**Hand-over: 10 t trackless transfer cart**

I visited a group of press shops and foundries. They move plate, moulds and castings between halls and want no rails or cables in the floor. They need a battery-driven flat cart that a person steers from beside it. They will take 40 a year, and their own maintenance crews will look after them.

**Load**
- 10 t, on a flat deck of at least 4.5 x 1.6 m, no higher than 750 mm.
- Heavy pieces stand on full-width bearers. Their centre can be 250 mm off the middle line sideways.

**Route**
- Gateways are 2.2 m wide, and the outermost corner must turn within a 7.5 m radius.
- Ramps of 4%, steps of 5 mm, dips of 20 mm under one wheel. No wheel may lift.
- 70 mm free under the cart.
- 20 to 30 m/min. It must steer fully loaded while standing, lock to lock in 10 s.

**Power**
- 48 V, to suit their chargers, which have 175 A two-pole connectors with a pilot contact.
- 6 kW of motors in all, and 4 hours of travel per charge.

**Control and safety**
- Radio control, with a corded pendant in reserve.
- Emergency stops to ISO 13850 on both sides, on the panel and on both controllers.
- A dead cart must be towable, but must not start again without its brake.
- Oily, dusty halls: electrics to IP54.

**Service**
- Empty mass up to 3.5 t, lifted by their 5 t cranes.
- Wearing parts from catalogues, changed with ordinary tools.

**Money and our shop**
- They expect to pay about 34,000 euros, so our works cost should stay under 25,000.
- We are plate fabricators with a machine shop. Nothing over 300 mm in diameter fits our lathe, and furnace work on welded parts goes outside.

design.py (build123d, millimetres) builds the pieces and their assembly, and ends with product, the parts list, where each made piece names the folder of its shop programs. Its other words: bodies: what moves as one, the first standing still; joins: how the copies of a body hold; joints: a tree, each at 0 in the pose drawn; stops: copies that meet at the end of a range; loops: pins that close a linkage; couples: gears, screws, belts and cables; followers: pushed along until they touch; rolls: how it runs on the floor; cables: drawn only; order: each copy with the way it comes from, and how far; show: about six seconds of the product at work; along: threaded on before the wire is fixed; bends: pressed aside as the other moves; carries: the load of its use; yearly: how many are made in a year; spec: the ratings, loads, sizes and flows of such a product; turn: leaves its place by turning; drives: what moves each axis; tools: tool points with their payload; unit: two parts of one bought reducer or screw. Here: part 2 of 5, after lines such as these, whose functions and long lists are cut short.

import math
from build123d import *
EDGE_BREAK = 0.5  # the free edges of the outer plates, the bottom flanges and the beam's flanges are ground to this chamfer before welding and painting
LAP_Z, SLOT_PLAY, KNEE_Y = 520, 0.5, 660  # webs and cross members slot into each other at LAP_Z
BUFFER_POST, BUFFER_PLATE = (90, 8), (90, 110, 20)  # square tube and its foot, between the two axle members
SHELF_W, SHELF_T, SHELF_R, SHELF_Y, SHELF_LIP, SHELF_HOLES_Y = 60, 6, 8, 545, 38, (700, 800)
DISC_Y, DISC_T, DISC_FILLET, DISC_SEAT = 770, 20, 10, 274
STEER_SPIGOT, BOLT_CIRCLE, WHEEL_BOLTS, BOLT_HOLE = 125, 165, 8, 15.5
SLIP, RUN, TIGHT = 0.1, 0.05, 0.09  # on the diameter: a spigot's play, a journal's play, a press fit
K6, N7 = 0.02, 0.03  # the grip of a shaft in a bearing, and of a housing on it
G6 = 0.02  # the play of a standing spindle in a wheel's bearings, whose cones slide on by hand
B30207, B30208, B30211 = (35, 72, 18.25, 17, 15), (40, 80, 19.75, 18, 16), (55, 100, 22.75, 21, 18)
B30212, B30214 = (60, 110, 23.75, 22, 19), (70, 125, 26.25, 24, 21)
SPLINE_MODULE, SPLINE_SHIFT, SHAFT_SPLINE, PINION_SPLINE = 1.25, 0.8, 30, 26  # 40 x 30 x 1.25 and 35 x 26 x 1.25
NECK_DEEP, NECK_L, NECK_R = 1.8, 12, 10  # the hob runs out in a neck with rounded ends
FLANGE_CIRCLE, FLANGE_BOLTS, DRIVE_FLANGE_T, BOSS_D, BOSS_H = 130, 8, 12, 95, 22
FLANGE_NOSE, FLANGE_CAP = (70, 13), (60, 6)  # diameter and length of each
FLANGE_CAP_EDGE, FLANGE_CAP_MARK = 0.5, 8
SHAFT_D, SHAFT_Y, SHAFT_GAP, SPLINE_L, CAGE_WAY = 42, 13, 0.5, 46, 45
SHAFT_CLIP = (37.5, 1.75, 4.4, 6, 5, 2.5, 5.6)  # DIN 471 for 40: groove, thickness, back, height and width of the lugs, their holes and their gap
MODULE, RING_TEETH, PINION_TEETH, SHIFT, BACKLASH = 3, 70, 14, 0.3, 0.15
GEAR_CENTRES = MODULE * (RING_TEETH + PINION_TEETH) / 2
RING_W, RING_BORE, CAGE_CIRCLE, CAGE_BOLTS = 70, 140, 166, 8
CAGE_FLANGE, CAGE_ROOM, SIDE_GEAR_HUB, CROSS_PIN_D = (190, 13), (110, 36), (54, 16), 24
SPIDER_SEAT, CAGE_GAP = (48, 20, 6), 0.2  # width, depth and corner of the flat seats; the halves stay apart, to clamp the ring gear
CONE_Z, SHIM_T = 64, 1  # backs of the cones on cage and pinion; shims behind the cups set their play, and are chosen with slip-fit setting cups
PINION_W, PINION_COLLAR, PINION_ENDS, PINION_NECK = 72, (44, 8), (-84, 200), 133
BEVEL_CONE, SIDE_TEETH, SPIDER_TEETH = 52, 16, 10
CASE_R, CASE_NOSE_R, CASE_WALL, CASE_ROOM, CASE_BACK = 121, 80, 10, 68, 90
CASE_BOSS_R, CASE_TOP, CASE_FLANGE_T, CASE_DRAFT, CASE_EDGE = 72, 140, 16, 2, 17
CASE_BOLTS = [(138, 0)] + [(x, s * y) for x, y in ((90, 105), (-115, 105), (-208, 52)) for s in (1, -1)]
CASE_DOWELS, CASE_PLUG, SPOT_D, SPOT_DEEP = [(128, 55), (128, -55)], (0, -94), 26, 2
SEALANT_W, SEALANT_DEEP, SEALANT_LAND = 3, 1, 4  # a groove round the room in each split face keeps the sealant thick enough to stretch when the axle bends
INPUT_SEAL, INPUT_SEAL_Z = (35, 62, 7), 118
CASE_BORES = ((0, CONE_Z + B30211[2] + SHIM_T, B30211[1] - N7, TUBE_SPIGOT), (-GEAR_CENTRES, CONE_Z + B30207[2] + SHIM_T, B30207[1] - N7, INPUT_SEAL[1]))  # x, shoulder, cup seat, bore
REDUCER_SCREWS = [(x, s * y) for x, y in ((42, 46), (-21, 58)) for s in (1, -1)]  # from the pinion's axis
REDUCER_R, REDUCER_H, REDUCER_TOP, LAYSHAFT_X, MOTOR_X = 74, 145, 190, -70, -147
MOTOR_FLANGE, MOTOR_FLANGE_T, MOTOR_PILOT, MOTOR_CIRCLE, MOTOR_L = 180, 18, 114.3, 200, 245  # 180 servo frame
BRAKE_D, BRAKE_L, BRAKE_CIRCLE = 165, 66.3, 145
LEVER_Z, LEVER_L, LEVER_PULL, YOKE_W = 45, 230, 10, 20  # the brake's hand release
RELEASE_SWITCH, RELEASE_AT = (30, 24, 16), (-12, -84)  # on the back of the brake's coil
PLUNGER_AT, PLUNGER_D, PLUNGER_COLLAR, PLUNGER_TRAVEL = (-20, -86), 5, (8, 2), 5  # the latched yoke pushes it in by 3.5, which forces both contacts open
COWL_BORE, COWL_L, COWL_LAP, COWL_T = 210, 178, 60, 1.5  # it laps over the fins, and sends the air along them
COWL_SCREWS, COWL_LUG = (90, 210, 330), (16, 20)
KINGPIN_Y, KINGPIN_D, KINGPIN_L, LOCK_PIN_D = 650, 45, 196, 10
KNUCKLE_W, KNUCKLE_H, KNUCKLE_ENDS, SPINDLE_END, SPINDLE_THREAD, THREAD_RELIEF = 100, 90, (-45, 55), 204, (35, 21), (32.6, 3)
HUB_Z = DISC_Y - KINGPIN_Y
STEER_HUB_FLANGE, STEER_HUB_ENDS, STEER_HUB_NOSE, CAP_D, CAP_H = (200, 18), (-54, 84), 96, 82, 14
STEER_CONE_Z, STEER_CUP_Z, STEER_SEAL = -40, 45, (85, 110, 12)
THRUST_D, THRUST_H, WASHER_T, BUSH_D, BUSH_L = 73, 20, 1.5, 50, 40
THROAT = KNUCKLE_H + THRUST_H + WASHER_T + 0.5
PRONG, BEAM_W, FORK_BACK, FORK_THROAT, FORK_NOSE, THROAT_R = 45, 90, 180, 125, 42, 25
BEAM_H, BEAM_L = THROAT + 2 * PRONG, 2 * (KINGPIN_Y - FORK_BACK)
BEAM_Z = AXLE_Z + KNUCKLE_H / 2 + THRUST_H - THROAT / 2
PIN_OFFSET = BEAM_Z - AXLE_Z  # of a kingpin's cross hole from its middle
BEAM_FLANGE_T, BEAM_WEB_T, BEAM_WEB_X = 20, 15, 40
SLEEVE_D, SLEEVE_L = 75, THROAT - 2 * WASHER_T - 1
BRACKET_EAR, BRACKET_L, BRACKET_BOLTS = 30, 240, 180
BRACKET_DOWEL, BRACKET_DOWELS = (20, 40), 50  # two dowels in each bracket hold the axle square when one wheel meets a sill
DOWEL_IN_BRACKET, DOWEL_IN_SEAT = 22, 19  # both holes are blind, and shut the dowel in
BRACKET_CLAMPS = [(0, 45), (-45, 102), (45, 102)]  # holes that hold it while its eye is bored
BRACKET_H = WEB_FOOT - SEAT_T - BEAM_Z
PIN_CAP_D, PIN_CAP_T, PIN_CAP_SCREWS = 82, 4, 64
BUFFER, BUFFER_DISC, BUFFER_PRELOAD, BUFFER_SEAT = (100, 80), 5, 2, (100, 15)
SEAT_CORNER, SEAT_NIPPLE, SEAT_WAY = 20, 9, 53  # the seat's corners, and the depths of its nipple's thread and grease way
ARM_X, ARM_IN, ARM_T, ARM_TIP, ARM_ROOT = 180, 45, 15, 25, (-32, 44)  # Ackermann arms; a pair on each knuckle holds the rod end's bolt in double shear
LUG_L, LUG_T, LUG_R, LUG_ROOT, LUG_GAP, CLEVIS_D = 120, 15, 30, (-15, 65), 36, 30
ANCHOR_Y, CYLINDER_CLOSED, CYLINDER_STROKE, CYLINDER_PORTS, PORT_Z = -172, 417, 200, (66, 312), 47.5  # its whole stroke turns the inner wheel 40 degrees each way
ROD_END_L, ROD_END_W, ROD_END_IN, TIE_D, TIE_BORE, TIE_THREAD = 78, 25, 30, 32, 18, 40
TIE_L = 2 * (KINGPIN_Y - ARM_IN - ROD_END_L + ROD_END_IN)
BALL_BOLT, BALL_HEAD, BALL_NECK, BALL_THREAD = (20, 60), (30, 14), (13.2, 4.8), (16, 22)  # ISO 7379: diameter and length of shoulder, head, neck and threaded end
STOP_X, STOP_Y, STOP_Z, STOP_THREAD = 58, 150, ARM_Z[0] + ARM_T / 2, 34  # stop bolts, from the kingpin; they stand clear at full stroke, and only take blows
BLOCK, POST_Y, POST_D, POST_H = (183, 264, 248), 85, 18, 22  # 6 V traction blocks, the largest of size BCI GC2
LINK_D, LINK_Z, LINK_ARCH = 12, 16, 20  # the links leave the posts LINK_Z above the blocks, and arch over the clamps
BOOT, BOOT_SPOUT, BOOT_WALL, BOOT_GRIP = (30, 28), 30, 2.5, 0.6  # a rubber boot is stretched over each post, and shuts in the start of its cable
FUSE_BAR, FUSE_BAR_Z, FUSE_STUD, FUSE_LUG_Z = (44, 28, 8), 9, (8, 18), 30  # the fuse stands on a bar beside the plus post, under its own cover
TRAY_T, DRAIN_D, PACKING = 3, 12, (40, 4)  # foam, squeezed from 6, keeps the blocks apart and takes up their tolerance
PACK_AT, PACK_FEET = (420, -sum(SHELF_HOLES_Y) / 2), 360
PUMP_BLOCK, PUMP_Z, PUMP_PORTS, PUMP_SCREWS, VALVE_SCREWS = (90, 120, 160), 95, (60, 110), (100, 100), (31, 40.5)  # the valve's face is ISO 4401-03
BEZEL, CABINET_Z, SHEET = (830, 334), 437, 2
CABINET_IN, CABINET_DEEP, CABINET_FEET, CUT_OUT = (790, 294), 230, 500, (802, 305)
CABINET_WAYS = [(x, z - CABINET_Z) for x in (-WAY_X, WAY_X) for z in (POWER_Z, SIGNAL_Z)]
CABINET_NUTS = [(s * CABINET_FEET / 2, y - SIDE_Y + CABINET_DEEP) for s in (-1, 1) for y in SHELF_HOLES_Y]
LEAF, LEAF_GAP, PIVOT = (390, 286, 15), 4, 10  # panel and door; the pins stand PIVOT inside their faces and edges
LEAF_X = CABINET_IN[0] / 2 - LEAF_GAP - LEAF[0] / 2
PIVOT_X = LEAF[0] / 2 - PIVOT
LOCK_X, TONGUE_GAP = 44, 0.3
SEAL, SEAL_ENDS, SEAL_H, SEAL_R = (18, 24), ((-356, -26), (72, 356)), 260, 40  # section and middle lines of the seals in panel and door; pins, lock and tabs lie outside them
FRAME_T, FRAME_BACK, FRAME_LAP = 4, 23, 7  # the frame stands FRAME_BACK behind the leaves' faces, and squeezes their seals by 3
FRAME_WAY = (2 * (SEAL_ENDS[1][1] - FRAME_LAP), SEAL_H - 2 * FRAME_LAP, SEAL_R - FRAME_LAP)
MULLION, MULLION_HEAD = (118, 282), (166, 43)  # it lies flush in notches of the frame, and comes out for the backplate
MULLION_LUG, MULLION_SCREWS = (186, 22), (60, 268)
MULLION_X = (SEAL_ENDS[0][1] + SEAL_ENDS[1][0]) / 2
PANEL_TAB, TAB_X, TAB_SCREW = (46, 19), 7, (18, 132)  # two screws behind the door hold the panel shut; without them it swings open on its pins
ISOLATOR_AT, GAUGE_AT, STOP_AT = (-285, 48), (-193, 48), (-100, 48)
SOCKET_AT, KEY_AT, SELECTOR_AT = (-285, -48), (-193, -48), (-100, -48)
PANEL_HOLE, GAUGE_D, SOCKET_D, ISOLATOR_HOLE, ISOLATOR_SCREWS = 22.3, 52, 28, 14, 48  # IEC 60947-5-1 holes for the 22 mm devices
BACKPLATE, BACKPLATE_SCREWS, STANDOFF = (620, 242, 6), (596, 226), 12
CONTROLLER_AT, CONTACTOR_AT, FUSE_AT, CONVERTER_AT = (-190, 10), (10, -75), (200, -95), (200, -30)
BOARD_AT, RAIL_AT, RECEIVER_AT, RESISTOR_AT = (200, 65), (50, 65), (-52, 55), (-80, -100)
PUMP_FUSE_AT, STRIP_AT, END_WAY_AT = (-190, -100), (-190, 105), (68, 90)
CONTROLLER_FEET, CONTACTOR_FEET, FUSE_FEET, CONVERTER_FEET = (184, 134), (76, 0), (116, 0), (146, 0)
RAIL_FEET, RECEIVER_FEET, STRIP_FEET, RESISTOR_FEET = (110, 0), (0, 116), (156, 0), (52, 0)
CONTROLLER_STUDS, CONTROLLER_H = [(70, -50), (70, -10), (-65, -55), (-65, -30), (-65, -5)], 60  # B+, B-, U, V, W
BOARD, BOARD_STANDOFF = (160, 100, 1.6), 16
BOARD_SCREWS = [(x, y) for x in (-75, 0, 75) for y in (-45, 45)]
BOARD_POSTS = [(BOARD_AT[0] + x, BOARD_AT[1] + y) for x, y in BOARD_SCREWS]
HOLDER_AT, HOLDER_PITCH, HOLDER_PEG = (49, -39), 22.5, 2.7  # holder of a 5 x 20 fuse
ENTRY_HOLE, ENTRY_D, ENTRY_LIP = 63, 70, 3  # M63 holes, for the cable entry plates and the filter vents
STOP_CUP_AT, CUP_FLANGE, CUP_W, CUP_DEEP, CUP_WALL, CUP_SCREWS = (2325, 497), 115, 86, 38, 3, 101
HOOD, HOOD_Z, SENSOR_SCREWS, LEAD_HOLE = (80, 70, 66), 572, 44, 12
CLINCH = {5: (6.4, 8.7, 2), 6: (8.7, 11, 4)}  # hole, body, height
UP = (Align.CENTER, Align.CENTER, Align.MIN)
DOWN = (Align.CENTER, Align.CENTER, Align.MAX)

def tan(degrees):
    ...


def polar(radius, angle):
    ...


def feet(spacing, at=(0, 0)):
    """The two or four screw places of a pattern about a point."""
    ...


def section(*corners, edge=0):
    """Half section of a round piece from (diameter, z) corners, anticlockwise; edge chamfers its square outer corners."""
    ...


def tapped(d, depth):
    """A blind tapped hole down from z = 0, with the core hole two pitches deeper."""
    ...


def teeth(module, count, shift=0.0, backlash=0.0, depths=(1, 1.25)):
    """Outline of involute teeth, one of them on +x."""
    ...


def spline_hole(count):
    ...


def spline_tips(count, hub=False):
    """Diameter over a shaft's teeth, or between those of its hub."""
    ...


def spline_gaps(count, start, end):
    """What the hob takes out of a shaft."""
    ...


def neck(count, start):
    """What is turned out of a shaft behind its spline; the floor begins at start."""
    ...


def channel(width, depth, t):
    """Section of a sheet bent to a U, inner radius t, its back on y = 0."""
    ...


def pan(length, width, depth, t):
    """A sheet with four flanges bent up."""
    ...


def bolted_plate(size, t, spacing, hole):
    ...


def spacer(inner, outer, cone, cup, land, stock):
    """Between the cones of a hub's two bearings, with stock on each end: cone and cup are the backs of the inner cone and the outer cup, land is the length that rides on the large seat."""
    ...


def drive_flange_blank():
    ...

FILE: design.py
def make_drive_flange():
    with BuildPart() as flange:
        add(drive_flange_blank())
        extrude(spline_hole(SHAFT_SPLINE), amount=BOSS_H, both=True, mode=Mode.SUBTRACT)
        with PolarLocations(FLANGE_CIRCLE / 2, FLANGE_BOLTS):
            Hole(11 / 2)
    return flange.part


def make_flange_cap():
    d, t = FLANGE_CAP[0] + TIGHT, FLANGE_CAP[1]
    with BuildPart() as cap:
        revolve(section((0, 0), (d, 0), (d, t), (0, t), edge=FLANGE_CAP_EDGE), Axis.Z)
        with Locations((0, 0, t)):
            Cone(0, FLANGE_CAP_MARK / 2, FLANGE_CAP_MARK / 2, align=DOWN, mode=Mode.SUBTRACT)
    return cap.part


def belt(big, small, apart, z=0):
    """Outline round a circle at the origin and another, apart along -x."""
    turn = math.pi / 2 + math.asin((big - small) / apart)
    a, b = Vector(polar(big, turn)), Vector(polar(small, turn)) - Vector(apart, 0)
    with BuildSketch(Plane.XY.offset(z)) as outline:
        with BuildLine():
            ThreePointArc((a.X, -a.Y), (big, 0), a)
            Line(a, b)
            ThreePointArc(b, (-apart - small, 0), (b.X, -b.Y))
            Line((b.X, -b.Y), (a.X, -a.Y))
        make_face()
    return outline.sketch


def case_room(stock=0):
    lean = stock * tan(CASE_DRAFT)
    with BuildPart() as room:
        extrude(belt(CASE_R - CASE_WALL + lean, CASE_NOSE_R - CASE_WALL + lean, GEAR_CENTRES, -stock), amount=CASE_ROOM + stock, taper=CASE_DRAFT)
        fillet(room.edges().group_by(Axis.Z)[-1], 5)
    return room.part


def round_room(land):
    """Outline on the split, a land's width outside the room."""
    return belt(CASE_R - CASE_WALL + land, CASE_NOSE_R - CASE_WALL + land, GEAR_CENTRES)


def case_casting(stock=0):
    """One half of the gear case as it is cast, with stock on the split and on the top of the boss."""
    lean = stock * tan(CASE_DRAFT)
    with BuildPart() as case:
        with Locations((0, 0, -stock)):
            Box(600, 400, CASE_FLANGE_T + stock, align=UP)
        extrude(belt(CASE_R, CASE_NOSE_R + 2, GEAR_CENTRES), amount=CASE_BACK, taper=CASE_DRAFT)
        extrude(belt(CASE_BOSS_R + 2, CASE_BOSS_R + 2, GEAR_CENTRES, CASE_BACK), amount=CASE_TOP - CASE_BACK + stock, taper=CASE_DRAFT)
        for z in (CASE_FLANGE_T, CASE_BACK):
            fillet(case.faces().filter_by(Plane.XY).filter_by_position(Axis.Z, z - 0.1, z + 0.1).face().inner_wires()[0].edges(), 4)
        with BuildSketch(Plane.XY.offset(-stock), mode=Mode.PRIVATE) as flange:
            Polygon(*sorted(CASE_BOLTS + CASE_DOWELS, key=lambda p: math.atan2(p[1], p[0])), align=None)
            offset(amount=CASE_EDGE + lean)
        extrude(flange.sketch, amount=2 * CASE_TOP, taper=CASE_DRAFT, mode=Mode.INTERSECT)
        add(case_room(stock), mode=Mode.SUBTRACT)
    return case.part


def make_case_half():
    """Both halves are alike; the plug is the drain in the left one and the breather in the right one."""
    with BuildPart() as case:
        add(case_casting())
        for x, cup, seat, bore in CASE_BORES:
            with BuildPart(mode=Mode.PRIVATE) as way:
                revolve(section((0, CASE_ROOM), (seat + 2, CASE_ROOM), (seat, CASE_ROOM + 1), (seat, cup), (bore, cup), (bore, CASE_TOP - 1), (bore + 2, CASE_TOP), (0, CASE_TOP)), Axis.Z)
            with Locations((x, 0)):
                add(way.part, mode=Mode.SUBTRACT)
        with BuildSketch():
            add(round_room(SEALANT_LAND + SEALANT_W))
            add(round_room(SEALANT_LAND), mode=Mode.SUBTRACT)
        extrude(amount=SEALANT_DEEP, mode=Mode.SUBTRACT)
        with Locations(*CASE_BOLTS):
            Hole(13.5 / 2, CASE_FLANGE_T)
        with Locations((0, 0, CASE_FLANGE_T - SPOT_DEEP)), Locations(*CASE_BOLTS):
            Cylinder(SPOT_D / 2, 10, align=UP, mode=Mode.SUBTRACT)
        with Locations(*CASE_DOWELS):
            Hole(10 / 2, CASE_FLANGE_T + 5)
        with Locations((*CASE_PLUG, CASE_BACK - SPOT_DEEP)):
            Cylinder(SPOT_D / 2, SPOT_DEEP, align=UP, mode=Mode.SUBTRACT)
            Hole(16 / 2, CASE_BACK - CASE_ROOM + 2)
        with Locations((-GEAR_CENTRES, 0, CASE_TOP)), Locations(*REDUCER_SCREWS):
            add(tapped(10, 19), mode=Mode.SUBTRACT)
    return case.part


def make_cage_half():
    (flange, t), (room, floor), (hub, long) = CAGE_FLANGE, CAGE_ROOM, SIDE_GEAR_HUB
    face, end, way = RING_W / 2, CONE_Z + B30211[3] + 1, CAGE_WAY
    with BuildPart() as cage:
        revolve(section((room, CAGE_GAP / 2), (RING_BORE - RUN, CAGE_GAP / 2), (RING_BORE - RUN, face), (flange, face), (flange, face + t), (B30211[0] + 21, face + t), (B30211[0] + 13, face + t + 4), (B30211[0] + 13, CONE_Z),
                        (B30211[0] + K6, CONE_Z), (B30211[0] + K6, end), (way, end), (way, floor + long + 1), (hub, floor + long + 1), (hub, floor), (room, floor), edge=1), Axis.Z)
        with BuildSketch():
            RectangleRounded(room, SPIDER_SEAT[0], SPIDER_SEAT[2])
        extrude(amount=SPIDER_SEAT[1], mode=Mode.SUBTRACT)
        Cylinder(CROSS_PIN_D / 2, RING_BORE, rotation=(0, 90, 0), mode=Mode.SUBTRACT)
        with PolarLocations(CAGE_CIRCLE / 2, CAGE_BOLTS):
            Hole(13 / 2)
    return cage.part


def make_cross_pin():
    half = RING_BORE / 2 - 1.5  # the ring gear's bore shuts it in, 0.6 clear of the rims of its ends
    with BuildPart() as pin:
        revolve(section((0, -half), (CROSS_PIN_D - RUN, -half), (CROSS_PIN_D - RUN, half), (0, half), edge=1), Axis.Z)
    return pin.part


def make_ring_gear():
    with BuildPart() as gear:
        extrude(teeth(MODULE, RING_TEETH, -SHIFT, BACKLASH), amount=RING_W / 2, both=True)
        Hole(RING_BORE / 2)
        chamfer([e for e in gear.edges().filter_by(GeomType.CIRCLE) if abs(e.radius - RING_BORE / 2) < 0.01], 1)
        with PolarLocations(CAGE_CIRCLE / 2, CAGE_BOLTS):
            Hole(13 / 2)
    return gear.part


def pinion_blank():
    (tail, nose), (collar, wide), seat, tips = PINION_ENDS, PINION_COLLAR, B30207[0] + K6, spline_tips(PINION_SPLINE)
    with BuildPart() as blank:
        revolve(section((0, tail), (seat, tail), (seat, -CONE_Z), (collar, -CONE_Z), (collar, wide - CONE_Z), (seat, wide - CONE_Z), (seat, CONE_Z - wide), (collar, CONE_Z - wide), (collar, CONE_Z),
                        (seat, CONE_Z), (seat, PINION_NECK), (tips, PINION_NECK + NECK_L), (tips, nose), (0, nose)), Axis.Z)
        chamfer(blank.edges().group_by(Axis.Z)[0] + blank.edges().group_by(Axis.Z)[-1], 1)
    return blank.part


def make_pinion_shaft():
    with BuildPart() as shaft:
        add(pinion_blank())
        extrude(teeth(MODULE, PINION_TEETH, SHIFT, BACKLASH), amount=PINION_W / 2, both=True)
        add(neck(PINION_SPLINE, PINION_NECK), mode=Mode.SUBTRACT)
        add(spline_gaps(PINION_SPLINE, PINION_NECK + NECK_L, PINION_ENDS[1]), mode=Mode.SUBTRACT)
    return shaft.part


# ---- Steering axle ----

def make_steered_hub():
    (inner, outer), (flange, t), cup = STEER_HUB_ENDS, STEER_HUB_FLANGE, STEER_CONE_Z + B30212[2]
    large, small = B30212[1] - N7, B30208[1] - N7
    with BuildPart() as hub:
        revolve(section((large, inner), (B30212[1] + 22, inner), (B30212[1] + 22, -t - 4), (B30212[1] + 30, -t), (flange, -t), (flange, 0), (STEER_SPIGOT - SLIP, 0), (STEER_SPIGOT - SLIP, DISC_T + 2),
                        (STEER_HUB_NOSE + 8, STEER_CUP_Z + 10), (STEER_HUB_NOSE, STEER_CUP_Z + 14), (STEER_HUB_NOSE, outer), (small, outer), (small, STEER_CUP_Z),
                        (B30208[1] - 10, STEER_CUP_Z), (B30208[1] - 10, STEER_CUP_Z - 10), (B30212[1] - 12, cup), (large, cup), edge=1), Axis.Z)
        with PolarLocations(BOLT_CIRCLE / 2, WHEEL_BOLTS):
            Hole(14 / 2)
    return hub.part


def make_steered_spacer(stock=0):
    return spacer(B30212, B30208, STEER_CONE_Z, STEER_CUP_Z, 16, stock)


def make_hub_cap():
    spigot = B30208[1] - N7 + TIGHT
    with BuildPart() as cap:
        revolve(section((spigot - 8, -10), (spigot, -10), (spigot, 0), (CAP_D + 2, 0), (CAP_D + 2, 3), (CAP_D - 2, CAP_H - 3), (CAP_D - 12, CAP_H), (0, CAP_H), (0, CAP_H - 5), (spigot - 16, CAP_H - 5), (spigot - 8, 3), edge=0.5), Axis.Z)
    return cap.part


def spindle():
    face, (thread, long), large, small = KNUCKLE_ENDS[1], SPINDLE_THREAD, B30212[0] - G6, B30208[0] - G6
    cone, cup, step = HUB_Z + STEER_CONE_Z, HUB_Z + STEER_CUP_Z, SPINDLE_END - long
    with BuildPart() as blank:
        revolve(section((0, face - 2), (STEER_SEAL[0], face - 2), (STEER_SEAL[0], cone), (large, cone), (large, cone + 26), (small, cup - 5),
                        (small, step), (thread, step), (thread, SPINDLE_END), (0, SPINDLE_END), edge=1), Axis.Z)
    return blank.part


def make_knuckle():
    (back, face), (relief, wide), thread, step = KNUCKLE_ENDS, THREAD_RELIEF, SPINDLE_THREAD[0], SPINDLE_END - SPINDLE_THREAD[1]
    with BuildPart() as knuckle:
        with Locations((0, 0, back)):
            Box(KNUCKLE_W, KNUCKLE_H, face - back, align=UP)
        with Locations(Plane.XZ):
            Hole(KINGPIN_D / 2)
        chamfer(knuckle.edges().filter_by(GeomType.CIRCLE), 1)
        add(spindle())
        revolve(section((relief, step), (thread + 1, step), (thread + 1, step + wide), (relief, step + wide)), Axis.Z, mode=Mode.SUBTRACT)
        with Locations(Plane.YZ):
            Hole(LOCK_PIN_D / 2)
    return knuckle.part


def make_kingpin():
    """Also the rocking pin; z = 0 is its cross hole."""
    low, high = PIN_OFFSET - KINGPIN_L / 2, PIN_OFFSET + KINGPIN_L / 2
    with BuildPart() as pin:
        revolve(section((0, low), (KINGPIN_D - RUN, low), (KINGPIN_D - RUN, high), (0, high), edge=1), Axis.Z)
        with Locations(Plane.YZ):
            Hole(LOCK_PIN_D / 2)
    return pin.part


def fork_outline(stock=0):
    """The fork from the side, with stock on its top and bottom: x runs outward from the kingpin."""
    with BuildSketch() as outline:
        with Locations((-FORK_BACK, 0)):
            Rectangle(FORK_BACK + FORK_NOSE, BEAM_H + 2 * stock, align=(Align.MIN, Align.CENTER))
        with Locations((-FORK_THROAT, 0)):
            RectangleRounded(2 * FORK_THROAT, THROAT, THROAT_R, align=(Align.MIN, Align.CENTER), mode=Mode.SUBTRACT)
    return outline.sketch


def make_axle_fork():
    with BuildPart() as fork:
        extrude(Plane.XZ * fork_outline(), amount=BEAM_W / 2, both=True)
        Hole(BUSH_D / 2)
        chamfer([e for e in fork.edges().filter_by(GeomType.CIRCLE) if abs(abs(e.center().Z) - BEAM_H / 2) < 0.01], 1)
        with Locations(Location((0, 0, BEAM_H / 2)), Location((0, 0, -BEAM_H / 2), (180, 0, 0))), Locations(*feet((PIN_CAP_SCREWS, 0))):
            add(tapped(6, 12), mode=Mode.SUBTRACT)
        with Locations(*[Location((-STOP_Y, s * BEAM_W / 2, STOP_Z - BEAM_Z), (-90 * s, 0, 0)) for s in (-1, 1)]):
            Hole(14 / 2)  # tapped from both sides, so that one fork serves left and right
            Hole(16 / 2, STOP_THREAD)
    return fork.part


def make_beam_flange():
    with BuildPart() as flange:
        Box(BEAM_W, BEAM_L, BEAM_FLANGE_T, align=UP)
        chamfer(flange.edges().filter_by(Axis.Y), EDGE_BREAK)
        with Locations((-PIN_OFFSET, 0)):
            Hole(20 / 2)  # the rocking pin's lock pin is driven through here
    return flange.part


def make_beam_web():
    with BuildPart() as web:
        Box(BEAM_L, BEAM_H - 2 * BEAM_FLANGE_T, BEAM_WEB_T, align=UP)
        Hole(SLEEVE_D / 2 + 0.2)
    return web.part


def make_pivot_sleeve():
    with BuildPart() as sleeve:
        revolve(section((KINGPIN_D, -SLEEVE_L / 2), (SLEEVE_D, -SLEEVE_L / 2), (SLEEVE_D, SLEEVE_L / 2), (KINGPIN_D, SLEEVE_L / 2), edge=1), Axis.Z)
        with Locations(Plane.YZ), Locations((0, -PIN_OFFSET)):
            Hole(LOCK_PIN_D / 2)
    return sleeve.part


def bracket_outline(stock=0):
    stem = BRACKET_H - BRACKET_EAR
    with BuildSketch() as outline:
        Circle(FORK_NOSE)
        Rectangle(2 * FORK_NOSE, stem, align=(Align.CENTER, Align.MIN))
        with Locations((0, stem)):
            Rectangle(BRACKET_L, BRACKET_EAR + stock, align=(Align.CENTER, Align.MIN))
        fillet([v for v in outline.vertices() if abs(v.Y - stem) < 0.01 and abs(v.X) < BRACKET_L / 2 - 1], 20)
    return outline.sketch


def make_pivot_bracket():
    """z = 0 is the face toward the beam."""
    with BuildPart() as bracket:
        extrude(bracket_outline(), amount=PRONG)
        Hole(BUSH_D / 2)
        chamfer(bracket.edges().filter_by(GeomType.CIRCLE).group_by(Axis.Z)[-1].filter_by(lambda e: abs(e.radius - BUSH_D / 2) < 0.01), 1)
        with Locations((0, 0, PRONG)), Locations(*feet((PIN_CAP_SCREWS, 0))):
            add(tapped(6, 12), mode=Mode.SUBTRACT)
        with Locations(*[Location((s * BRACKET_BOLTS / 2, BRACKET_H, PRONG / 2), (90, 0, 0)) for s in (-1, 1)]):
            Hole(22 / 2, BRACKET_EAR)
        with Locations(*[Location((s * BRACKET_DOWELS / 2, BRACKET_H, PRONG / 2), (90, 0, 0)) for s in (-1, 1)]):
            Hole(BRACKET_DOWEL[0] / 2, DOWEL_IN_BRACKET)
        with Locations(*BRACKET_CLAMPS):
            Hole(6.6 / 2)
    return bracket.part


def make_pin_cap():
    with BuildPart() as cap:
        Cylinder(PIN_CAP_D / 2, PIN_CAP_T, align=UP)
        Hole(8 / 2)  # M8 x 1 for the grease nipple
        with Locations(*feet((PIN_CAP_SCREWS, 0))):
            Hole(6.6 / 2)
    return cap.part


def make_buffer_seat():
    """The upper cap of a kingpin; it is greased from the side."""
    side, t = BUFFER_SEAT
    with BuildPart() as seat:
        with BuildSketch():
            RectangleRounded(side, side, SEAT_CORNER)
        extrude(amount=t)
        with Locations((0, 0, t)), Locations(*feet((0, PIN_CAP_SCREWS))):
            CounterSinkHole(6.6 / 2, 13.5 / 2, counter_sink_angle=90)  # for ISO 10642 M6
        with Locations(Location((-side / 2, 0, t / 2), (0, -90, 0))):
            Hole(8 / 2, SEAT_NIPPLE)  # M8 x 1 for the grease nipple
            Hole(7 / 2, SEAT_WAY)
        Hole(5 / 2, t / 2)
    return seat.part


def make_tie_arm():
    """Drawn from the kingpin; y runs outward."""
    with BuildPart() as arm:
        with BuildSketch():
            with BuildLine():
                eye = CenterArc((ARM_X, -ARM_IN), ARM_TIP, -105, 167)
                Polyline(eye @ 1, (KNUCKLE_W / 2, ARM_ROOT[1]), (KNUCKLE_W / 2, ARM_ROOT[0]), eye @ 0)
            make_face()
        extrude(amount=ARM_T)
        with Locations((ARM_X, -ARM_IN)):
            Hole(BALL_BOLT[0] / 2)
    return arm.part


def make_cylinder_lug():
    """Drawn from its pin, the root toward +x."""
    with BuildPart() as lug:
        with BuildSketch():
            with BuildLine():
                eye = CenterArc((0, 0), LUG_R, 105, 172)
                Polyline(eye @ 1, (LUG_L, LUG_ROOT[0]), (LUG_L, LUG_ROOT[1]), eye @ 0)
            make_face()
        extrude(amount=LUG_T / 2, both=True)
        Hole(CLEVIS_D / 2 + 0.15)
    return lug.part


def make_tie_rod():
    with BuildPart() as rod:
        Cylinder(TIE_D / 2, TIE_L)
        Hole(TIE_BORE / 2)
        with Locations((0, 0, -TIE_L / 2), (0, 0, TIE_L / 2)):
            Hole(18.5 / 2, TIE_THREAD + 5)
            Hole(20 / 2, TIE_THREAD)  # M20 x 1.5 for the rod ends
    return rod.part


# ---- Cabinet and fittings ----

def pivots():
    """Where the pins of panel and door stand along the cabinet."""
    return -LEAF_X - PIVOT_X, LEAF_X + PIVOT_X


def make_cabinet_shell():
    length, height = CABINET_IN
    with BuildPart() as shell:
        extrude(Plane.YZ * channel(height + 2 * SHEET, CABINET_DEEP, SHEET), amount=length / 2, both=True)
        with Locations(*CABINET_WAYS):
            Hole(ENTRY_HOLE / 2, SHEET)
        with Locations(*feet(BACKPLATE_SCREWS)):
            Hole(7.1 / 2, SHEET)  # for M5 clinch standoffs
        with Locations(Plane.XZ), Locations(*[(x, CABINET_DEEP + SHEET - PIVOT) for x in pivots()]):
            Hole(CLINCH[5][0] / 2)
        with Locations(Plane.XZ.offset(height / 2)), Locations(*CABINET_NUTS):
            Hole(CLINCH[6][0] / 2, SHEET)
    return shell.part


def make_cabinet_end():
    with BuildPart() as end:
        with BuildSketch() as sketch:
            Rectangle(CABINET_IN[1] + 2 * SHEET, CABINET_DEEP, align=(Align.CENTER, Align.MIN))
            fillet(sketch.vertices().group_by(Axis.Y)[0], 2 * SHEET)
        extrude(amount=SHEET)
        with Locations(END_WAY_AT, (-END_WAY_AT[0], END_WAY_AT[1])):
            Hole(ENTRY_HOLE / 2)  # cooling air comes in by the lower holes and leaves by an upper one; the other takes the charging leads
    return end.part


def make_bezel():
    with BuildPart() as bezel:
        with BuildSketch():
            RectangleRounded(*BEZEL, 2)
            Rectangle(*CABINET_IN, mode=Mode.SUBTRACT)
        extrude(amount=SHEET)
        chamfer(bezel.edges().group_by(Axis.Z)[-1], EDGE_BREAK)
    return bezel.part


def make_seal_frame():
    with BuildPart() as frame:
        with BuildSketch():
            Rectangle(*CABINET_IN)
            RectangleRounded(*FRAME_WAY, mode=Mode.SUBTRACT)
            with Locations((MULLION_X, 0)):
                Rectangle(MULLION_HEAD[0] + SLOT_PLAY, MULLION[1] + SLOT_PLAY, mode=Mode.SUBTRACT)
        extrude(amount=FRAME_T)
    return frame.part


def tab_standoffs():
    return feet((0, 2 * TAB_SCREW[1]), (TAB_SCREW[0] - MULLION_X, 0))


def make_mullion():
    with BuildPart() as mullion:
        with BuildSketch() as sketch:
            Rectangle(*MULLION)
            with Locations(*feet((0, MULLION[1] - MULLION_HEAD[1]))):
                Rectangle(*MULLION_HEAD)
            fillet(sketch.vertices().filter_by(lambda v: abs(v.Y) < MULLION[1] / 2 - 1), 6)
        extrude(amount=FRAME_T)
        with Locations(*feet(MULLION_SCREWS)):
            Hole(5.5 / 2)
        with Locations(*tab_standoffs()):
            Hole(7.1 / 2)  # for M5 clinch standoffs
    return mullion.part


def make_mullion_lug():
    """Behind the frame, it carries the mullion's end and covers the joint."""
    with BuildPart() as lug:
        Box(*MULLION_LUG, SHEET, align=UP)
        with Locations(*feet((MULLION_SCREWS[0], 0))):
            Hole(CLINCH[5][0] / 2)
    return lug.part


def make_panel_tab():
    """Drawn from its screw, as it stands under the roof."""
    with BuildPart() as tab:
        with Locations((TAB_X - TAB_SCREW[0], LEAF[1] / 2 - TAB_SCREW[1])):
            Box(*PANEL_TAB, SHEET, align=(Align.CENTER, Align.MAX, Align.MIN))
        Hole(6 / 2)
    return tab.part


def leaf_holes(door):
    """Holes in the face of the door or the panel as (x, y, diameter), seen from behind, and the x of its pins."""
    if door:
        return [(LEAF_X - LOCK_X, 0, PANEL_HOLE)], -PIVOT_X
    holes = [(ISOLATOR_AT, ISOLATOR_HOLE), (GAUGE_AT, GAUGE_D + 0.5), (SOCKET_AT, SOCKET_D + 0.3), *[(at, PANEL_HOLE) for at in (STOP_AT, KEY_AT, SELECTOR_AT)],
             *[(at, 5.5) for at in feet((ISOLATOR_SCREWS, 0), ISOLATOR_AT)]]
    return [(-LEAF_X - x, y, d) for (x, y), d in holes], PIVOT_X


def leaf(door):
    holes, pin = leaf_holes(door)
    with BuildPart() as sheet:
        add(pan(*LEAF, SHEET))
        for x, y, d in holes:
            with Locations((x, y)):
                Hole(d / 2, SHEET)
        with Locations(Plane.XZ), Locations((pin, PIVOT)):
            Hole(5.3 / 2)
    return sheet.part


def make_control_panel():
    return leaf(door=False)


def make_cabinet_door():
    return leaf(door=True)


def gear_screws():
    """Where the switchgear is screwed to the backplate, with M5."""
    return [p for spacing, at in ((CONTROLLER_FEET, CONTROLLER_AT), (CONTACTOR_FEET, CONTACTOR_AT), (FUSE_FEET, FUSE_AT), (CONVERTER_FEET, CONVERTER_AT),
                                  (FUSE_FEET, PUMP_FUSE_AT), (STRIP_FEET, STRIP_AT), (RECEIVER_FEET, RECEIVER_AT), (RESISTOR_FEET, RESISTOR_AT), (RAIL_FEET, RAIL_AT))
            for p in feet(spacing, at)]

def make_backplate():
    with BuildPart() as plate:
        add(bolted_plate(BACKPLATE[:2], BACKPLATE[2], BACKPLATE_SCREWS, 5.5))
        with Locations(*gear_screws()):
            Hole(5 / 2)
        with Locations(*BOARD_POSTS):
            Hole(4.2 / 2)  # for M3 clinch standoffs
    return plate.part


def make_relay_board():
    with BuildPart() as board:
        Box(*BOARD, align=UP)
        with Locations(*BOARD_SCREWS):
            Hole(3.2 / 2)
        with Locations(HOLDER_AT):
            Hole(HOLDER_PEG / 2)
    return board.part


def make_stop_cup():
    """z = 0 lies on the side plate."""
    with BuildPart() as cup:
        with BuildSketch():
            RectangleRounded(CUP_FLANGE, CUP_FLANGE, 4)
        extrude(amount=CUP_WALL + 1)
        with BuildSketch():
            RectangleRounded(CUP_W, CUP_W, 8)
        extrude(amount=-CUP_DEEP)
        with BuildSketch(Plane.XY.offset(CUP_WALL - CUP_DEEP)):
            RectangleRounded(CUP_W - 2 * CUP_WALL, CUP_W - 2 * CUP_WALL, 8 - CUP_WALL)
        extrude(amount=2 * CUP_DEEP, mode=Mode.SUBTRACT)
        Hole(PANEL_HOLE / 2)
        with Locations(*feet((CUP_SCREWS, CUP_SCREWS))):
            Hole(4.5 / 2)
    return cup.part


def make_sensor_hood():
    with BuildPart() as hood:
        Box(*HOOD, align=UP)
        fillet(hood.edges().filter_by(Axis.Z), 2 * CUP_WALL)
        offset(amount=-CUP_WALL, openings=hood.faces().sort_by(Axis.Z)[-1])
        Hole(LEAD_HOLE / 2)
        with Locations(*feet((SENSOR_SCREWS, 0))):
            Hole(6.6 / 2)
    return hood.part


# ---- Bought: bearings, seals and gears ----

def raceway(size, z):
    """Radius of a taper roller bearing's outer raceway, z from the cup's back."""
    bore, outside, _, _, cup = size
    return outside / 2 - 0.06 * (outside - bore) - (cup - z) * tan(14)


def make_bearing_cup(size):
    _, outside, _, _, width = size
    with BuildPart() as cup:
        revolve(section((2 * raceway(size, 0), 0), (outside - 3, 0), (outside, 1.5), (outside, width), (2 * raceway(size, width), width)), Axis.Z)
    return cup.part


def make_bearing_cone(size):
    # the rollers are one with the inner ring, and their cage is left out
    bore, outside, total, width, _ = size
    roller, middle = 0.11 * (outside - bore), total - 0.52 * width
    circle = raceway(size, middle) - roller / math.cos(math.radians(14)) - 0.03
    track = 2 * (circle - roller) + 1.5
    with BuildPart() as cone:
        revolve(section((bore, total - width), (track - width * tan(14), total - width), (track + width * tan(14) + 2, total), (bore + 3, total), (bore, total - 1.5)), Axis.Z)
        with PolarLocations(circle, int(2.6 * circle / roller)), Locations(Location((0, 0, middle), (0, 14, 0))):
            Cylinder(roller, 0.66 * width)
    return cone.part


def make_shaft_seal(size):
    shaft, outside, width = size
    with BuildPart() as seal:
        revolve(section((shaft + 4, 0), (outside - 1, 0), (outside, 1), (outside, width), (outside - 5, width), (outside - 5, 2.5), (shaft + 7, 2.5), (shaft + 7, width - 1), (shaft + 3, width - 1), (shaft, 0.7 * width), (shaft, 0.6 * width)), Axis.Z)
    return seal.part


def make_ring(bore, outside, height, edge=0):
    """A washer, bush, spacer, standoff or hollow pin."""
    with BuildPart() as ring:
        revolve(section((bore, 0), (outside, 0), (outside, height), (bore, height), edge=edge), Axis.Z)
    return ring.part


def make_end_cover():
    outside = INPUT_SEAL[1]
    with BuildPart() as cover:
        revolve(section((outside - 6, -8), (outside, -8), (outside, 0), (0, 0), (0, -2), (outside - 6, -2), edge=0.5), Axis.Z)
    return cover.part


def make_spindle_nut(thread, outside, height):
    with BuildPart() as nut:
        revolve(section((thread, 0), (outside - 8, 0), (outside, 2), (outside, height), (thread, height)), Axis.Z)
        with PolarLocations(outside / 2, 4):
            Box(5, 6, 2 * height, mode=Mode.SUBTRACT)
    return nut.part


def make_thrust_race():
    with BuildPart() as race:
        revolve(section((KINGPIN_D, 0), (THRUST_D - 4, 0), (THRUST_D - 4, 6), (KINGPIN_D, 6)), Axis.Z)
        with Locations((0, 0, THRUST_H / 2)):
            Torus((KINGPIN_D + THRUST_D) / 4 - 1, 5)  # the row of balls
    return race.part


def make_thrust_cover():
    """The upper race, whose skirt keeps the dust out."""
    with BuildPart() as cover:
        revolve(section((THRUST_D - 3, 1), (THRUST_D, 1), (THRUST_D, THRUST_H), (KINGPIN_D + 1, THRUST_H), (KINGPIN_D + 1, THRUST_H / 2 + 5), (THRUST_D - 3, THRUST_H / 2 + 5)), Axis.Z)
    return cover.part


def bevel_gear(count, mate, blank):
    """Straight bevel teeth cut into a blank, the cones' apex at the origin, a gap on +x."""
    cone, module = math.atan(count / mate), 2 / math.hypot(count, mate)  # the module, as a share of the cone distance
    flank = [(-1.2, 0.6), (-0.5, 0.82), (0, 1.04), (0.5, 1.3), (1.1, 1.75)]  # height in modules, and the gap's width in half pitches
    outline = [Vector(*polar(math.tan(cone + h * module), s * w * math.pi / 2 / count), 1) for s in (1, -1) for h, w in flank[::s]]
    with BuildPart() as gear:
        revolve(blank, Axis.Z)
        gap = loft([Face(Wire.make_polygon([p * z for p in outline])) for z in (8, BEVEL_CONE + 6)], ruled=True, mode=Mode.PRIVATE)
        add([gap.rotate(Axis.Z, 360 * k / count) for k in range(count)], mode=Mode.SUBTRACT)
    return gear.part


def make_side_gear():
    back, (hub, long) = CAGE_ROOM[1] - 0.2, SIDE_GEAR_HUB
    with BuildPart() as gear:
        add(bevel_gear(SIDE_TEETH, SPIDER_TEETH, section((0, 20), (53, 20), (61, 15.5), (92, 23.5), (77, back), (hub - SLIP, back), (hub - SLIP, back + long), (0, back + long))))
        extrude(spline_hole(SHAFT_SPLINE), amount=CONE_Z, mode=Mode.SUBTRACT)
    return gear.part


def make_spider_gear():
    back = CAGE_ROOM[0] / 2 - 0.2
    with BuildPart() as gear:
        add(bevel_gear(SPIDER_TEETH, SIDE_TEETH, section((CROSS_PIN_D, 31), (28, 31), (42, 27.5), (63, 41.5), (36, back), (CROSS_PIN_D, back))))
    return gear.part


# ---- Bought: reducer, motor and brake; the reducer's wheels are plain pitch cylinders, simplified ----

def make_reducer_case():
    with BuildPart() as case:
        extrude(belt(REDUCER_R, REDUCER_R, -MOTOR_X, 12), amount=REDUCER_H - 12)
        fillet(case.edges().filter_by(Plane.XY), 5)
        with BuildSketch():
            Circle(REDUCER_R - 5)
            with Locations((-10, 0)):
                Rectangle(2 * REDUCER_R - 10, 2 * REDUCER_R, mode=Mode.INTERSECT)
        extrude(amount=12)
        Cylinder((INPUT_SEAL[1] - SLIP) / 2, 4, align=DOWN)
        with Locations((MOTOR_X, 0, REDUCER_H)):
            Cylinder(65, REDUCER_TOP - REDUCER_H, align=UP)
        with BuildSketch(Plane.XY.offset(REDUCER_TOP)), Locations((MOTOR_X, 0)):
            RectangleRounded(MOTOR_FLANGE, MOTOR_FLANGE, 15)
        extrude(amount=-MOTOR_FLANGE_T)
        for x, d, low, high in ((0, 50.1, -4, 94), (0, 109, 24.8, 85.2), (LAYSHAFT_X, 25.1, 16, 141), (LAYSHAFT_X, 36, 23, 98), (LAYSHAFT_X, 133, 96, 136),
                                (MOTOR_X, 28, 90, 138), (MOTOR_X, 55.1, 137, REDUCER_TOP), (MOTOR_X, MOTOR_PILOT + SLIP, REDUCER_TOP - 4, REDUCER_TOP)):
            with Locations((x, 0, low)):
                Cylinder(d / 2, high - low, align=UP, mode=Mode.SUBTRACT)
        with Locations(*REDUCER_SCREWS):
            Hole(11 / 2, REDUCER_H)
        with Locations((MOTOR_X, 0, REDUCER_TOP)), PolarLocations(MOTOR_CIRCLE / 2, 4, start_angle=45):
            Hole(12 / 2, MOTOR_FLANGE_T)
    return case.part


def make_reducer_output():
    with BuildPart() as wheel:
        revolve(section((0, 0), (50, 0), (50, 25), (106, 25), (106, 85), (50, 85), (50, 93), (0, 93)), Axis.Z)
        extrude(spline_hole(PINION_SPLINE), amount=62, mode=Mode.SUBTRACT)
    return wheel.part


def make_reducer_layshaft():
    with BuildPart() as shaft:
        revolve(section((0, 16.2), (25, 16.2), (25, 25), (33, 25), (33, 85), (25, 85), (25, 98), (130, 98), (130, 134), (25, 134), (25, 140.8), (0, 140.8)), Axis.Z)
    return shaft.part


def make_reducer_input():
    floor = REDUCER_TOP - 40.2
    with BuildPart() as shaft:
        revolve(section((0, 92), (23, 92), (23, 137.2), (55, 137.2), (55, REDUCER_TOP - 5), (35, REDUCER_TOP - 5), (35, floor), (0, floor)), Axis.Z)
        with Locations((0, 0, floor)):
            Box(35 / 2 + 3.3, 10, 40, align=(Align.MIN, Align.CENTER, Align.MIN), mode=Mode.SUBTRACT)
    return shaft.part


def cowl_screws(radius, tail):
    """On the lugs of the motor, whose tail lies at z = tail."""
    return [Rot(0, 0, angle) * Location((radius, 0, tail - COWL_LUG[1] / 2), (0, 90, 0)) for angle in COWL_SCREWS]


def make_motor_stator():
    with BuildPart() as stator:
        with BuildSketch():
            RectangleRounded(MOTOR_FLANGE, MOTOR_FLANGE, 15)
        extrude(amount=MOTOR_FLANGE_T)
        revolve(section((0, -3), (MOTOR_PILOT, -3), (MOTOR_PILOT, 0), (160, 0), (160, MOTOR_L - 20), (BRAKE_D, MOTOR_L - 20), (BRAKE_D, MOTOR_L), (0, MOTOR_L)), Axis.Z)
        with Locations((0, 0, 35)), PolarLocations(88, 24, start_angle=7.5):
            Box(24, 4, MOTOR_L - 65, align=UP)  # cooling fins
        with BuildSketch(Plane.XY.offset(MOTOR_L)):
            with PolarLocations(COWL_BORE / 2, len(COWL_SCREWS), start_angle=COWL_SCREWS[0]):
                Rectangle(60, COWL_LUG[0])
            Circle((COWL_BORE - SLIP) / 2, mode=Mode.INTERSECT)
        extrude(amount=-COWL_LUG[1])
        with Locations((-100, 0, 90)):
            Box(56, 100, 100)  # terminal box
        revolve(section((0, -3), (35.1, -3), (35.1, 25), (110, 25), (110, MOTOR_L - 25), (30.1, MOTOR_L - 25), (30.1, MOTOR_L), (0, MOTOR_L)), Axis.Z, mode=Mode.SUBTRACT)
        with PolarLocations(MOTOR_CIRCLE / 2, 4, start_angle=45):
            Hole(13.5 / 2, MOTOR_FLANGE_T)
        with Locations((0, 0, MOTOR_L)), PolarLocations(BRAKE_CIRCLE / 2, 3, start_angle=0):
            Hole(8 / 2, 18)
        with Locations(*cowl_screws(COWL_BORE / 2, MOTOR_L)):
            Hole(5 / 2, 12)
    return stator.part


def make_motor_rotor():
    with BuildPart() as rotor:
        revolve(section((0, -40), (35, -40), (35, 25.2), (108, 25.2), (108, MOTOR_L - 25.2), (30, MOTOR_L - 25.2), (30, MOTOR_L + 106), (0, MOTOR_L + 106), edge=1), Axis.Z)
        with Locations((35 / 2, 0, -22)):
            Box(6, 10, 32)  # key for the reducer
        with Locations((30 / 2, 0, MOTOR_L + 54)):
            Box(6, 8, 100)  # key for brake and fan
    return rotor.part


def keyed_hub(outside, height, grip=0):
    with BuildPart() as hub:
        add(make_ring(30 - grip, outside, height))
        Box(30 / 2 + 3.3, 8, height, align=(Align.MIN, Align.CENTER, Align.MIN), mode=Mode.SUBTRACT)
    return hub.part


def make_brake_disc():
    with BuildPart() as disc:
        add(keyed_hub(48, 30))
        add(make_ring(48, 130, 11))
    return disc.part


def make_brake_plate():
    with BuildPart() as plate:
        add(make_ring(49, BRAKE_D - 1, 10))
        with PolarLocations(BRAKE_CIRCLE / 2, 3):
            Hole(13.4 / 2)
    return plate.part


def lever_pins(radius):
    return [Location((0, s * radius, LEVER_Z), (-90 * s, 0, 0)) for s in (-1, 1)]


def make_brake_coil():
    with BuildPart() as coil:
        revolve(section((49, 21.3), (BRAKE_D, 21.3), (BRAKE_D, BRAKE_L), (49, BRAKE_L), edge=1.5), Axis.Z)
        with PolarLocations(BRAKE_CIRCLE / 2, 3):
            Cylinder(13 / 2, 22, align=UP)
            Hole(8.4 / 2)
        with Locations(*lever_pins(BRAKE_D / 2)):
            Hole(10.1 / 2, 9)
    return coil.part


def make_brake_lever():
    """Yoke and handle of the hand release; pulled away from the motor, it latches the brake open for towing."""
    yoke = BRAKE_D / 2 + 4.5
    with BuildPart() as lever:
        with BuildSketch(Plane.XY.offset(LEVER_Z)):
            Circle(yoke + 3)
            Circle(yoke, mode=Mode.SUBTRACT)
            with Locations((10, 0)):
                Rectangle(BRAKE_D, 2 * BRAKE_D, align=(Align.MAX, Align.CENTER), mode=Mode.INTERSECT)
        extrude(amount=YOKE_W / 2, both=True)
        with Locations(*lever_pins(yoke + 2)):
            Cylinder(10 / 2, 14, align=DOWN)
        with Locations(Location((-LEVER_L, 0, LEVER_Z), (0, 90, 0))):
            Cylinder(10 / 2, LEVER_L - yoke - 1, align=UP)
            Sphere(15)
    return lever.part


def make_release_switch():
    """z = 0 lies on the coil; its spring and contacts are left out."""
    collar, t = PLUNGER_COLLAR
    with BuildPart() as switch:
        with BuildSketch(), Locations(RELEASE_AT):
            RectangleRounded(*RELEASE_SWITCH[:2], 2)
        extrude(amount=RELEASE_SWITCH[2])
        with Locations((*PLUNGER_AT, t)):
            Hole((PLUNGER_D + SLIP) / 2, t)
            Cylinder((collar + SLIP) / 2, t + PLUNGER_TRAVEL, align=UP, mode=Mode.SUBTRACT)
    return switch.part


def make_switch_plunger():
    """Drawn likewise, its tip on the yoke."""
    (collar, t), tip = PLUNGER_COLLAR, LEVER_Z + YOKE_W / 2 - BRAKE_L
    with BuildPart() as plunger:
        revolve(section((0, tip), (PLUNGER_D, tip), (PLUNGER_D, t), (collar, t), (collar, 2 * t), (0, 2 * t)), Axis.Z)
        fillet(plunger.edges().group_by(Axis.Z)[0], 2)
    return plunger.part


def make_motor_fan():
    with BuildPart() as fan:
        add(keyed_hub(46, 18, TIGHT))
        add(make_ring(46, 180, 2.5))
        with PolarLocations(62, 9):
            Box(64, 2.5, 18, align=UP)
    return fan.part


def make_fan_cowl():
    high, bore, outside = COWL_L, COWL_BORE, COWL_BORE + 2 * COWL_T
    with BuildPart() as cowl:
        revolve(section((bore, 0), (outside, 0), (outside, high - 8), (outside - 16, high), (0, high), (0, high - COWL_T), (outside - 17, high - COWL_T), (bore, high - 8.5)), Axis.Z)
        with Locations((0, 0, high)), PolarLocations(65, 18):
            Box(54, 8, 4, mode=Mode.SUBTRACT)  # air inlet
        with Locations((-bore / 2, 0)):
            Box(10, 11, COWL_LAP + LEVER_Z + 27, align=UP, mode=Mode.SUBTRACT)  # way of the brake's lever and lead
        with Locations(*cowl_screws(outside / 2, COWL_LAP)):
            Hole(5.5 / 2, 2 * COWL_T)
    return cowl.part


# ---- Bought: steering gear ----

def make_axle_buffer():
    """Drawn free; z = 0 is the back of its steel disc."""
    d, high = BUFFER
    with BuildPart() as buffer:
        with Locations((0, 0, -BUFFER_DISC)):
            Cylinder(d / 2, high, align=DOWN)
        fillet(buffer.edges().group_by(Axis.Z)[0], 6)
    return buffer.part


def make_buffer_stud():
    with BuildPart() as stud:
        revolve(section((0, -BUFFER_DISC), (BUFFER[0], -BUFFER_DISC), (BUFFER[0], 0), (16, 0), (16, BUFFER_PLATE[2]), (0, BUFFER_PLATE[2]), edge=0.6), Axis.Z)
    return stud.part


def cylinder_eye(x, way):
    with BuildPart() as eye:
        with Locations((x, 0)):
            Cylinder(LUG_R, LUG_GAP - 1)
            with Locations((way * 17, 0)):
                Box(34, 48, LUG_GAP - 1)
            Hole(CLEVIS_D / 2 + 0.1)
    return eye.part


def make_cylinder_barrel():
    head, front = 112 + CYLINDER_STROKE, CYLINDER_CLOSED - 46
    with BuildPart() as barrel:
        with BuildSketch():
            Polygon((34, 0), (62, 0), (62, 31.5), (head, 31.5), (head, 17.55), (front, 17.55), (front, 35.5), (front - 2, 37.5), (36, 37.5), (34, 35.5), align=None)
        revolve(axis=Axis.X)
        with Locations(*[(x, 0, PORT_Z) for x in CYLINDER_PORTS]):
            Cylinder(12.5, 14, align=DOWN)
            Hole(16.7 / 2, 12)  # G3/8
            Hole(3, 20)
        add(cylinder_eye(0, 1))
    return barrel.part


def make_cylinder_rod():
    """Drawn closed."""
    with BuildPart() as rod:
        with BuildSketch():
            Polygon((62, 0), (CYLINDER_CLOSED - 32, 0), (CYLINDER_CLOSED - 32, 17.49), (112, 17.49), (112, 31.45), (62, 31.45), align=None)
        revolve(axis=Axis.X)
        add(cylinder_eye(CYLINDER_CLOSED, -1))
    return rod.part


def make_hose_elbow():
    """The hose leaves along -y."""
    with BuildPart() as elbow:
        Cylinder(16.7 / 2, 10, align=DOWN)
        add(hexagon(22, 8))
        Box(18, 18, 30, align=UP)
        with BuildSketch(Plane.XZ.offset(9)), Locations((0, 20)):
            RegularPolygon(19 / 2, 6, major_radius=False)
        extrude(amount=22)
        Hole(3.5, 25)
        with Locations(Location((0, -31, 20), (90, 0, 0))):
            Hole(2.5, 31)
    return elbow.part


def make_clevis_pin():
    grip = 2 * LUG_T + LUG_GAP + 0.3
    with BuildPart() as pin:
        revolve(section((0, -grip - 6), (CLEVIS_D, -grip - 6), (CLEVIS_D, -grip - 1.6), (28.6, -grip - 1.6), (28.6, -grip), (CLEVIS_D, -grip), (CLEVIS_D, 0), (40, 0), (40, 6), (0, 6)), Axis.Z)
        chamfer(pin.edges().group_by(Axis.Z)[0] + pin.edges().group_by(Axis.Z)[-1], 1)
    return pin.part


def make_circlip():
    with BuildPart() as clip:
        add(make_ring(28.6, 36, 1.5))
        with Locations((17, 0)):
            Box(10, 4, 4, mode=Mode.SUBTRACT)
    return clip.part


def make_shaft_clip():
    groove, t, back, lug, wide, hole, gap = SHAFT_CLIP
    inner, aside = groove / 2, (gap + wide) / 2
    with BuildPart() as clip:
        with BuildSketch() as flat:
            with Locations((0, 0.2 * back)):
                Circle(inner + 0.8 * back)
            with Locations(*feet((2 * aside, 0), (0, -0.6 * inner))):
                Rectangle(wide, inner + lug, align=(Align.CENTER, Align.MAX))
            Circle(inner + lug, mode=Mode.INTERSECT)
            Circle(inner, mode=Mode.SUBTRACT)
            Rectangle(gap, inner + 2 * lug, align=(Align.CENTER, Align.MAX), mode=Mode.SUBTRACT)
            fillet(flat.vertices(), 0.15 * back)
            with Locations(*feet((2 * aside, 0), (0, -math.sqrt((inner + lug - hole) ** 2 - aside ** 2)))):
                Circle(hole / 2, mode=Mode.SUBTRACT)  # for the pliers
        extrude(amount=t)
    return clip.part


def make_rod_end():
    """The ball's bore runs along z, the stud along +y."""
    with BuildPart() as end:
        Cylinder(25, 18)
        fillet(end.edges().filter_by(GeomType.CIRCLE), 2.5)
        with BuildSketch(Plane.XZ.offset(-22)):
            Circle(20 / 2)
        extrude(amount=22 - ROD_END_L)
        Sphere(17.5, mode=Mode.SUBTRACT)
    return end.part


def make_rod_end_ball():
    with BuildPart() as ball:
        Sphere(17.47)
        Box(40, 40, ROD_END_W, mode=Mode.INTERSECT)
        Hole(BALL_BOLT[0] / 2)
    return ball.part


def make_power_pack():
    """Manifold with gear pump, relief, check and throttle valves, on a foot, with its tank."""
    (length, width, height), apart = PUMP_BLOCK, SHELF_HOLES_Y[1] - SHELF_HOLES_Y[0]
    with BuildPart() as block:
        add(bolted_plate((PACK_FEET + 40, apart + 40), 10, (PACK_FEET, apart), 6))
        with BuildSketch(Plane.YZ.offset(length / 2)), Locations((0, PUMP_Z)):
            Circle(82)
        extrude(amount=240)
        fillet(block.edges().filter_by(GeomType.CIRCLE).group_by(SortBy.RADIUS)[-1], 15)
        with Locations((220, 0, PUMP_Z + 75)):
            Cylinder(20, 30, align=UP)  # filler and breather
        Box(*PUMP_BLOCK, align=UP)
        with Locations(Location((0, -width / 2, PUMP_PORTS[0]), (90, 0, 0))):
            add(hexagon(24, 28))  # relief valve
        with Locations(Location((0, -width / 2, PUMP_PORTS[1]), (90, 0, 0))):
            Cylinder(25, 26, align=UP)  # gauge
        with Locations(Location((-30, -width / 2, height - 20), (90, 0, 0))):
            add(make_ring(16, 24, 40))  # hand pump, with the socket of its lever
        with Locations(*[Location((0, width / 2, z), (-90, 0, 0)) for z in PUMP_PORTS]):
            Hole(16.7 / 2, 12)  # G3/8
        with Locations(Plane.YZ.offset(-length / 2)), Locations(*feet(PUMP_SCREWS, (0, PUMP_Z))):
            Hole(8 / 2, 18)
        with Locations((0, 0, height)), Locations(*feet(VALVE_SCREWS)):
            Hole(5 / 2, 13)
    return block.part


def make_pump_motor():
    face = Plane.YZ.offset(-PUMP_BLOCK[0] / 2)
    with BuildPart() as motor:
        with BuildSketch(face), Locations((0, PUMP_Z)):
            Circle(58)
        extrude(amount=-210)
        fillet(motor.edges().group_by(Axis.X)[0], 12)
        with BuildSketch(face), Locations((0, PUMP_Z)):
            RectangleRounded(PUMP_BLOCK[1], PUMP_BLOCK[1], 10)
        extrude(amount=-12)
        with Locations(face), Locations(*feet(PUMP_SCREWS, (0, PUMP_Z))):
            Hole(9 / 2, 12)
        with Locations((-150, 0, PUMP_Z + 73)):
            Box(60, 50, 44)  # start contactor
    return motor.part


def make_steering_valve():
    with BuildPart() as valve:
        Box(46, 70, 42, align=UP)
        with Locations((0, 0, 21)):
            Cylinder(20, 200, rotation=(90, 0, 0))  # its two coils
        with Locations(*feet(VALVE_SCREWS)):
            Hole(5.5 / 2)
    return valve.part


# ---- Bought: electrics ----

def make_battery_block():
    with BuildPart() as block:
        Box(*BLOCK, align=UP)
        fillet(block.edges().filter_by(Axis.Z), 8)
        fillet(block.edges().group_by(Axis.Z)[0], 4)
        with Locations(*[(0, y, BLOCK[2]) for y in (-POST_Y, POST_Y)]):
            Cylinder(POST_D / 2, POST_H, align=UP)
        with Locations(*[(45, y, BLOCK[2]) for y in (-70, 0, 70)]):
            Cylinder(14, 8, align=UP)  # valve caps
        with BuildSketch(Plane.XZ, mode=Mode.PRIVATE) as eye:
            RectangleRounded(34, 36, 6)
            with Locations((0, 7)):
                SlotOverall(20, 10, mode=Mode.SUBTRACT)
        with Locations(*feet((0, BLOCK[1] - 30), (-45, 0))), Locations((0, 0, BLOCK[2])):
            add(extrude(eye.sketch, amount=4, both=True, mode=Mode.PRIVATE))  # eyes for the lifting strap
    return block.part


def make_battery_fuse():
    """A fuse on a bar that is clamped to the plus post; z = 0 is the top of the block."""
    reach, wide, t = FUSE_BAR
    with BuildPart() as fuse:
        with BuildSketch(Plane.XY.offset(FUSE_BAR_Z)), Locations((reach / 2, 0)):
            SlotCenterToCenter(reach, wide)
        extrude(amount=t)
        with Locations((reach, 0, FUSE_BAR_Z + t)):
            Box(22, 22, 10, align=UP)
            Cylinder(FUSE_STUD[0] / 2, FUSE_STUD[1], align=UP)
        Hole(POST_D / 2)
    return fuse.part


def make_fuse_cover():
    """Drawn likewise; it grips the bar, and the cable leaves along +x."""
    reach, wide, _ = FUSE_BAR
    high = FUSE_LUG_Z + LINK_D / 2 + BOOT_WALL - FUSE_BAR_Z
    with BuildPart() as cover:
        with BuildSketch(Plane.XY.offset(FUSE_BAR_Z)), Locations((reach / 2, 0)):
            RectangleRounded(reach + wide + 2 * BOOT_WALL, wide + 2 * BOOT_WALL, 3 * BOOT_WALL)
        extrude(amount=high + BOOT_WALL)
        fillet(cover.edges().group_by(Axis.Z)[-1], 2)
        with Locations(Plane.YZ.offset(reach)), Locations((0, FUSE_LUG_Z)):
            Cylinder(LINK_D / 2 + BOOT_WALL, BOOT_SPOUT, align=UP)
            Cylinder(LINK_D / 2, BOOT_SPOUT, align=UP, mode=Mode.SUBTRACT)
        with BuildSketch(Plane.XY.offset(FUSE_BAR_Z)), Locations((reach / 2, 0)):
            RectangleRounded(reach + wide, wide, 2 * BOOT_WALL)
        extrude(amount=high, mode=Mode.SUBTRACT)
    return cover.part


def make_terminal_boot():
    """It stands on the block round a post; the cable leaves along +x."""
    d, high = BOOT
    with BuildPart() as boot:
        Cylinder(d / 2, high, align=UP)
        fillet(boot.edges().group_by(Axis.Z)[-1], BOOT_WALL)
        with Locations(Plane.YZ), Locations((0, LINK_Z)):
            Cylinder(LINK_D / 2 + BOOT_WALL, BOOT_SPOUT, align=UP)
            Cylinder(LINK_D / 2, BOOT_SPOUT, align=UP, mode=Mode.SUBTRACT)
        Cylinder((POST_D - BOOT_GRIP) / 2, high - BOOT_WALL, align=UP, mode=Mode.SUBTRACT)
    return boot.part


def make_packing(length):
    with BuildPart() as strip:
        Box(length, *PACKING, align=UP)
    return strip.part


def make_leaf_seal(start, end):
    """Drawn free; z = 0 sticks in the leaf. Its hollow is left out."""
    wide, high = SEAL
    with BuildPart() as seal:
        with BuildSketch(), Locations(((start + end) / 2, 0)):
            RectangleRounded(end - start + wide, SEAL_H + wide, SEAL_R + wide / 2)
            RectangleRounded(end - start - wide, SEAL_H - wide, SEAL_R - wide / 2, mode=Mode.SUBTRACT)
        extrude(amount=-high)
        fillet(seal.edges().group_by(Axis.Z)[0], FRAME_LAP)
    return seal.part


def housing(size, spacing, studs=()):
    """A device on a foot that two or four M5 screws hold, with M8 terminal studs on top."""
    with BuildPart() as device:
        Box(*size, align=UP)
        fillet(device.edges().filter_by(Axis.Z), 4)
        Box(max(size[0], spacing[0] + 12), max(size[1], spacing[1] + 12), 3, align=UP)
        with Locations(*feet(spacing)):
            Hole(5.5 / 2)
        for at in studs:
            with Locations((*at, size[2])):
                add(hexagon(13, 6))
                Cylinder(4, 18, align=UP)
    return device.part


def make_motor_controller():
    with BuildPart() as controller:
        add(housing((168, 140, CONTROLLER_H), CONTROLLER_FEET, CONTROLLER_STUDS))
        with Locations((0, 45, CONTROLLER_H)):
            Box(70, 24, 16, align=UP)  # keyed signal socket
    return controller.part


def make_contactor():
    return housing((60, 56, 90), CONTACTOR_FEET, feet((32, 0)))


def make_fuse_holder():
    return housing((100, 36, 30), FUSE_FEET, feet((62, 0)))


def make_precharge_resistor():
    return housing((40, 20, 16), RESISTOR_FEET)


def make_terminal_strip():
    with BuildPart() as strip:
        add(housing((140, 24, 30), STRIP_FEET))
        with Locations((0, 0, 30)), GridLocations(10, 12, 13, 2):
            Hole(2.5, 4)
    return strip.part


def make_converter():
    with BuildPart() as converter:
        add(housing((130, 70, 40), CONVERTER_FEET))
        with Locations((0, 0, 40)), GridLocations(0, 9, 1, 7):
            Box(130, 4, 12, mode=Mode.SUBTRACT)  # cooling fins
    return converter.part


def make_receiver():
    with BuildPart() as receiver:
        add(housing((70, 100, 45), RECEIVER_FEET))
        with Locations((20, 35, 45)):
            Cylinder(4, 10, align=UP)  # socket of the aerial
    return receiver.part
